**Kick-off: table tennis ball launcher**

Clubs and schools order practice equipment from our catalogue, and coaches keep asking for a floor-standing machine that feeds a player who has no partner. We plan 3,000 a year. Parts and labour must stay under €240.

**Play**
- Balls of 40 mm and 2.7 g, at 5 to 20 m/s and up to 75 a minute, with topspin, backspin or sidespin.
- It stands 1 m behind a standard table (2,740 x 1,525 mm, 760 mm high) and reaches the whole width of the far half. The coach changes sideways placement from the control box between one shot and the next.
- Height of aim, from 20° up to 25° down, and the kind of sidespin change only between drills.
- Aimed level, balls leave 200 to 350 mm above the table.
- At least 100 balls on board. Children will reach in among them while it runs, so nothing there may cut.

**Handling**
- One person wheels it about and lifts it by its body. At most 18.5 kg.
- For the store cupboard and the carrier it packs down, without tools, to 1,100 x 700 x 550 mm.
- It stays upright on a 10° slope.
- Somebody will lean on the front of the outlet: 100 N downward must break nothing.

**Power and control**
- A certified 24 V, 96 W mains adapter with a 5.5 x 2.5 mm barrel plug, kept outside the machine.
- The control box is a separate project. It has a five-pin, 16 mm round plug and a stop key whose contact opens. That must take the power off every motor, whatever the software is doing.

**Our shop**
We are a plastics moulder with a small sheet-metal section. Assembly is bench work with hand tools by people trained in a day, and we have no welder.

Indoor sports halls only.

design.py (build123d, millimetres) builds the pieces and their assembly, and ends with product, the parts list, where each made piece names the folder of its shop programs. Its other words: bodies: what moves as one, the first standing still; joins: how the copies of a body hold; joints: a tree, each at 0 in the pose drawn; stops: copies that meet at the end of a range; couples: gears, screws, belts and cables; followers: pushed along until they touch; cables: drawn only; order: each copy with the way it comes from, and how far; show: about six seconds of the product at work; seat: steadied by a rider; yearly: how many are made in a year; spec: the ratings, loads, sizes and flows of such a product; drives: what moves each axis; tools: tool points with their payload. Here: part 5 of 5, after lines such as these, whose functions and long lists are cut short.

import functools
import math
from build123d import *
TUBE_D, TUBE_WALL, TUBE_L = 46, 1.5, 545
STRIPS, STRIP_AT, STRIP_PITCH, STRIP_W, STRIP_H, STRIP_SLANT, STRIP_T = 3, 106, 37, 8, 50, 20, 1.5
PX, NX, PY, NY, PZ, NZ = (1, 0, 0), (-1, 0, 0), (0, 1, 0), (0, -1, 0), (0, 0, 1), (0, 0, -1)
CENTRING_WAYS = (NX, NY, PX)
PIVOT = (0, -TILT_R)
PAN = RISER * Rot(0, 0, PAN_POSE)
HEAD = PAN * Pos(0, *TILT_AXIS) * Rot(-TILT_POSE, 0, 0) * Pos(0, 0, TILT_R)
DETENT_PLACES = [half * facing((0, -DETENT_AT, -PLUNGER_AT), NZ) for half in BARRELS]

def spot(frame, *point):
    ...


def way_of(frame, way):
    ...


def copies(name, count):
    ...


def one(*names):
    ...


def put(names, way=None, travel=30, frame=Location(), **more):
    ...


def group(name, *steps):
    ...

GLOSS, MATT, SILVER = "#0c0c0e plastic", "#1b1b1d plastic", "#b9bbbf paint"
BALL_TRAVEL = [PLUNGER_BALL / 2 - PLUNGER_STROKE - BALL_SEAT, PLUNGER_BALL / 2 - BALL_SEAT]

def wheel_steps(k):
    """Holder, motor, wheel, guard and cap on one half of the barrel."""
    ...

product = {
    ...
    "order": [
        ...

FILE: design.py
        # With the screws in its bowl out, the tub slides up the column and lays feeder and board open.
        put("Tub-1", PZ, 700), put(copies("Tub screw", 4), PZ, 80), put(copies("Bowl screw", 3), PZ),
        put("Collar-1", PZ, 100), put(copies("Collar screw", 4), PZ, 120), put("Fold plug-1", PZ, 50), put("Fold plug screw-1", PZ, 50), put("Ball tube-1", PZ, TUBE_L + 20),
        # Each centring screw is run in until it touches the ball tube, and a quarter turn more.
        *[put(screw, way, 15) for screw, way in zip(copies("Centring screw", 3), CENTRING_WAYS)],
        group("gear", put("Sector-1"), put("Home magnet-1", PZ, 15)),
        group("elbow", put("Elbow left-1"), put(copies("Pan sleeve", 2), NX, 35, PAN), put("Thrust washer-1", NX, 35, PAN),
            put("Elbow right-1", NX, 35, PAN), put(copies("Elbow screw", 2), NX, 15, PAN), put("@gear", NZ, 45)),
        group("pan drive", put(one("Pan motor", "Pan motor stator", "Pan motor leads", "Pan motor shaft")), put("Stepper plate-1", PZ),
            put(copies("Pan motor screw", 4), PZ), put("Home sensor-1", PZ), put("Home sensor screw-1", PZ), put("Pinion-1", PZ)),
        group("pan unit", put("Riser-1"), put("@elbow", PZ, 45), put("Pan case left-1", PX, 50), put(copies("Case tie", 2), in_place="tied"),
            put("@pan drive", path=[[0, 3, 0], [-70, 0, 0]]), put(copies("Stepper plate screw", 2), PX, 15),
            put("Pan case right-1", NX, 50), put(copies("Case screw", 3), NX, 45),
              put("Pan cover left-1", PX, 50), put("Pan cover right-1", NX, 50), put("Cover screw-1", PX, 15), put("Cover screw-2", NX, 15)),
        put("@pan unit", PZ, 40), *[put([f"Hinge insert-{n}", f"Hinge insert shaft-{n}"], way, 32) for n, way in ((1, PX), (2, NX))],
        put("Collar tie-1", in_place="tied"), put(one("Fold knob", "Fold knob rim"), NX, 20),
        group("seat", put("Seat left-1"), put("Seat right-1", NX, 30, HEAD), put("Seat screw-1", NX, 20, HEAD),
            put("Roll ring-1", NY, 60, HEAD), put("Friction ring-1", NY, 50, HEAD), put("Roll ring-2", NY, 20, HEAD)),
        # The plungers lie in one half of the barrel, and their balls give way as the seat is laid in between them.
        group("barrel", put("Barrel half-1"), *[put([f"Roll plunger-{n}", f"Roll plunger ball-{n}"], NX, 15, HEAD) for n in (1, 2)],
            put("@seat", NX, 50, HEAD, aside={ball: way_of(at, (0, 0, BALL_TRAVEL[1])) for ball, at in zip(copies("Roll plunger ball", 2), DETENT_PLACES)}),
            put("Barrel half-2", NX, 50, HEAD), put("Head plug-1", PX, 15, HEAD),
            put(["Head plug screw-1", *copies("Barrel screw", 4)], PX, 15, HEAD), put(copies("Barrel screw", 9)[4:], NX, 15, HEAD)),
        put("@barrel", NY, 60, HEAD, turn={"at": spot(HEAD, 0, *PIVOT), "axis": way_of(HEAD, PX), "angle": 47}),
        put("Tilt stop screw-1", NX, 25, HEAD), put("Tilt nut-1", PX, 15, HEAD), put(one("Tilt knob", "Tilt knob rim"), NX, 35, HEAD),
        put("Head tie-1", in_place="tied"), put("Cable clip-1", PX, 15, PAN), put("Clip washer-1", PX, 10, PAN), put("Clip screw-1", PX, 15, PAN),
        put("Roll stop pin-1", PX, 10, HEAD), put("Muzzle-1", NY, 20, HEAD),
        put("Ball leaf-1", NX, 20, HEAD), put("Leaf screw-1", NX, 15, HEAD), put("Shot sensor-1", PX, 15, HEAD), put("Shot sensor screw-1", PX, 15, HEAD),
        *wheel_steps(0), *wheel_steps(1),
        group("left shell", put("Shell left-1"), put(copies("Red strip", STRIPS), NX, 45, HEAD)),
        group("right shell", put("Shell right-1"), put(copies("Red strip", 2 * STRIPS)[STRIPS:], PX, 45, HEAD)),
        put("@left shell", PX, 90, HEAD), put("@right shell", NX, 90, HEAD), put(copies("Shell screw", 3), NX, 45, HEAD), put("Bezel-1", NY, 25, HEAD),
    ],
    "show": [
        {"move": {"tilt": 14, "lower wheel": 720, "upper wheel": 720}, "seconds": 1},
        {"move": {"pan": 22, "feed": 90, "lower wheel": 2160, "upper wheel": 2880}, "seconds": 1.2},
        {"move": {"pan": -16, "feed": 180, "lower wheel": 3600, "upper wheel": 5040}, "seconds": 1.4},
        {"move": {"roll": 80, "tilt": -15, "pan": 10, "feed": 270, "lower wheel": 5040, "upper wheel": 7200}, "seconds": 1.5},
        {"move": {"roll": 0, "tilt": 0, "pan": 0, "feed": 360, "lower wheel": 6480, "upper wheel": 9360}, "seconds": 1.4},
    ],
    "spec": {"grams": 18500, "volts": 24, "watts": 96},
}
for thin_name in ("Ball leaf", "Collar tie", "Case tie", "Head tie", "Cable clip"):
    product["pieces"][thin_name]["flexible"] = True
product["pieces"]["Feed wheel"]["set"] = True
for shell_name in ("Shell left", "Shell right"):
    product["pieces"][shell_name]["inside"] = MATT
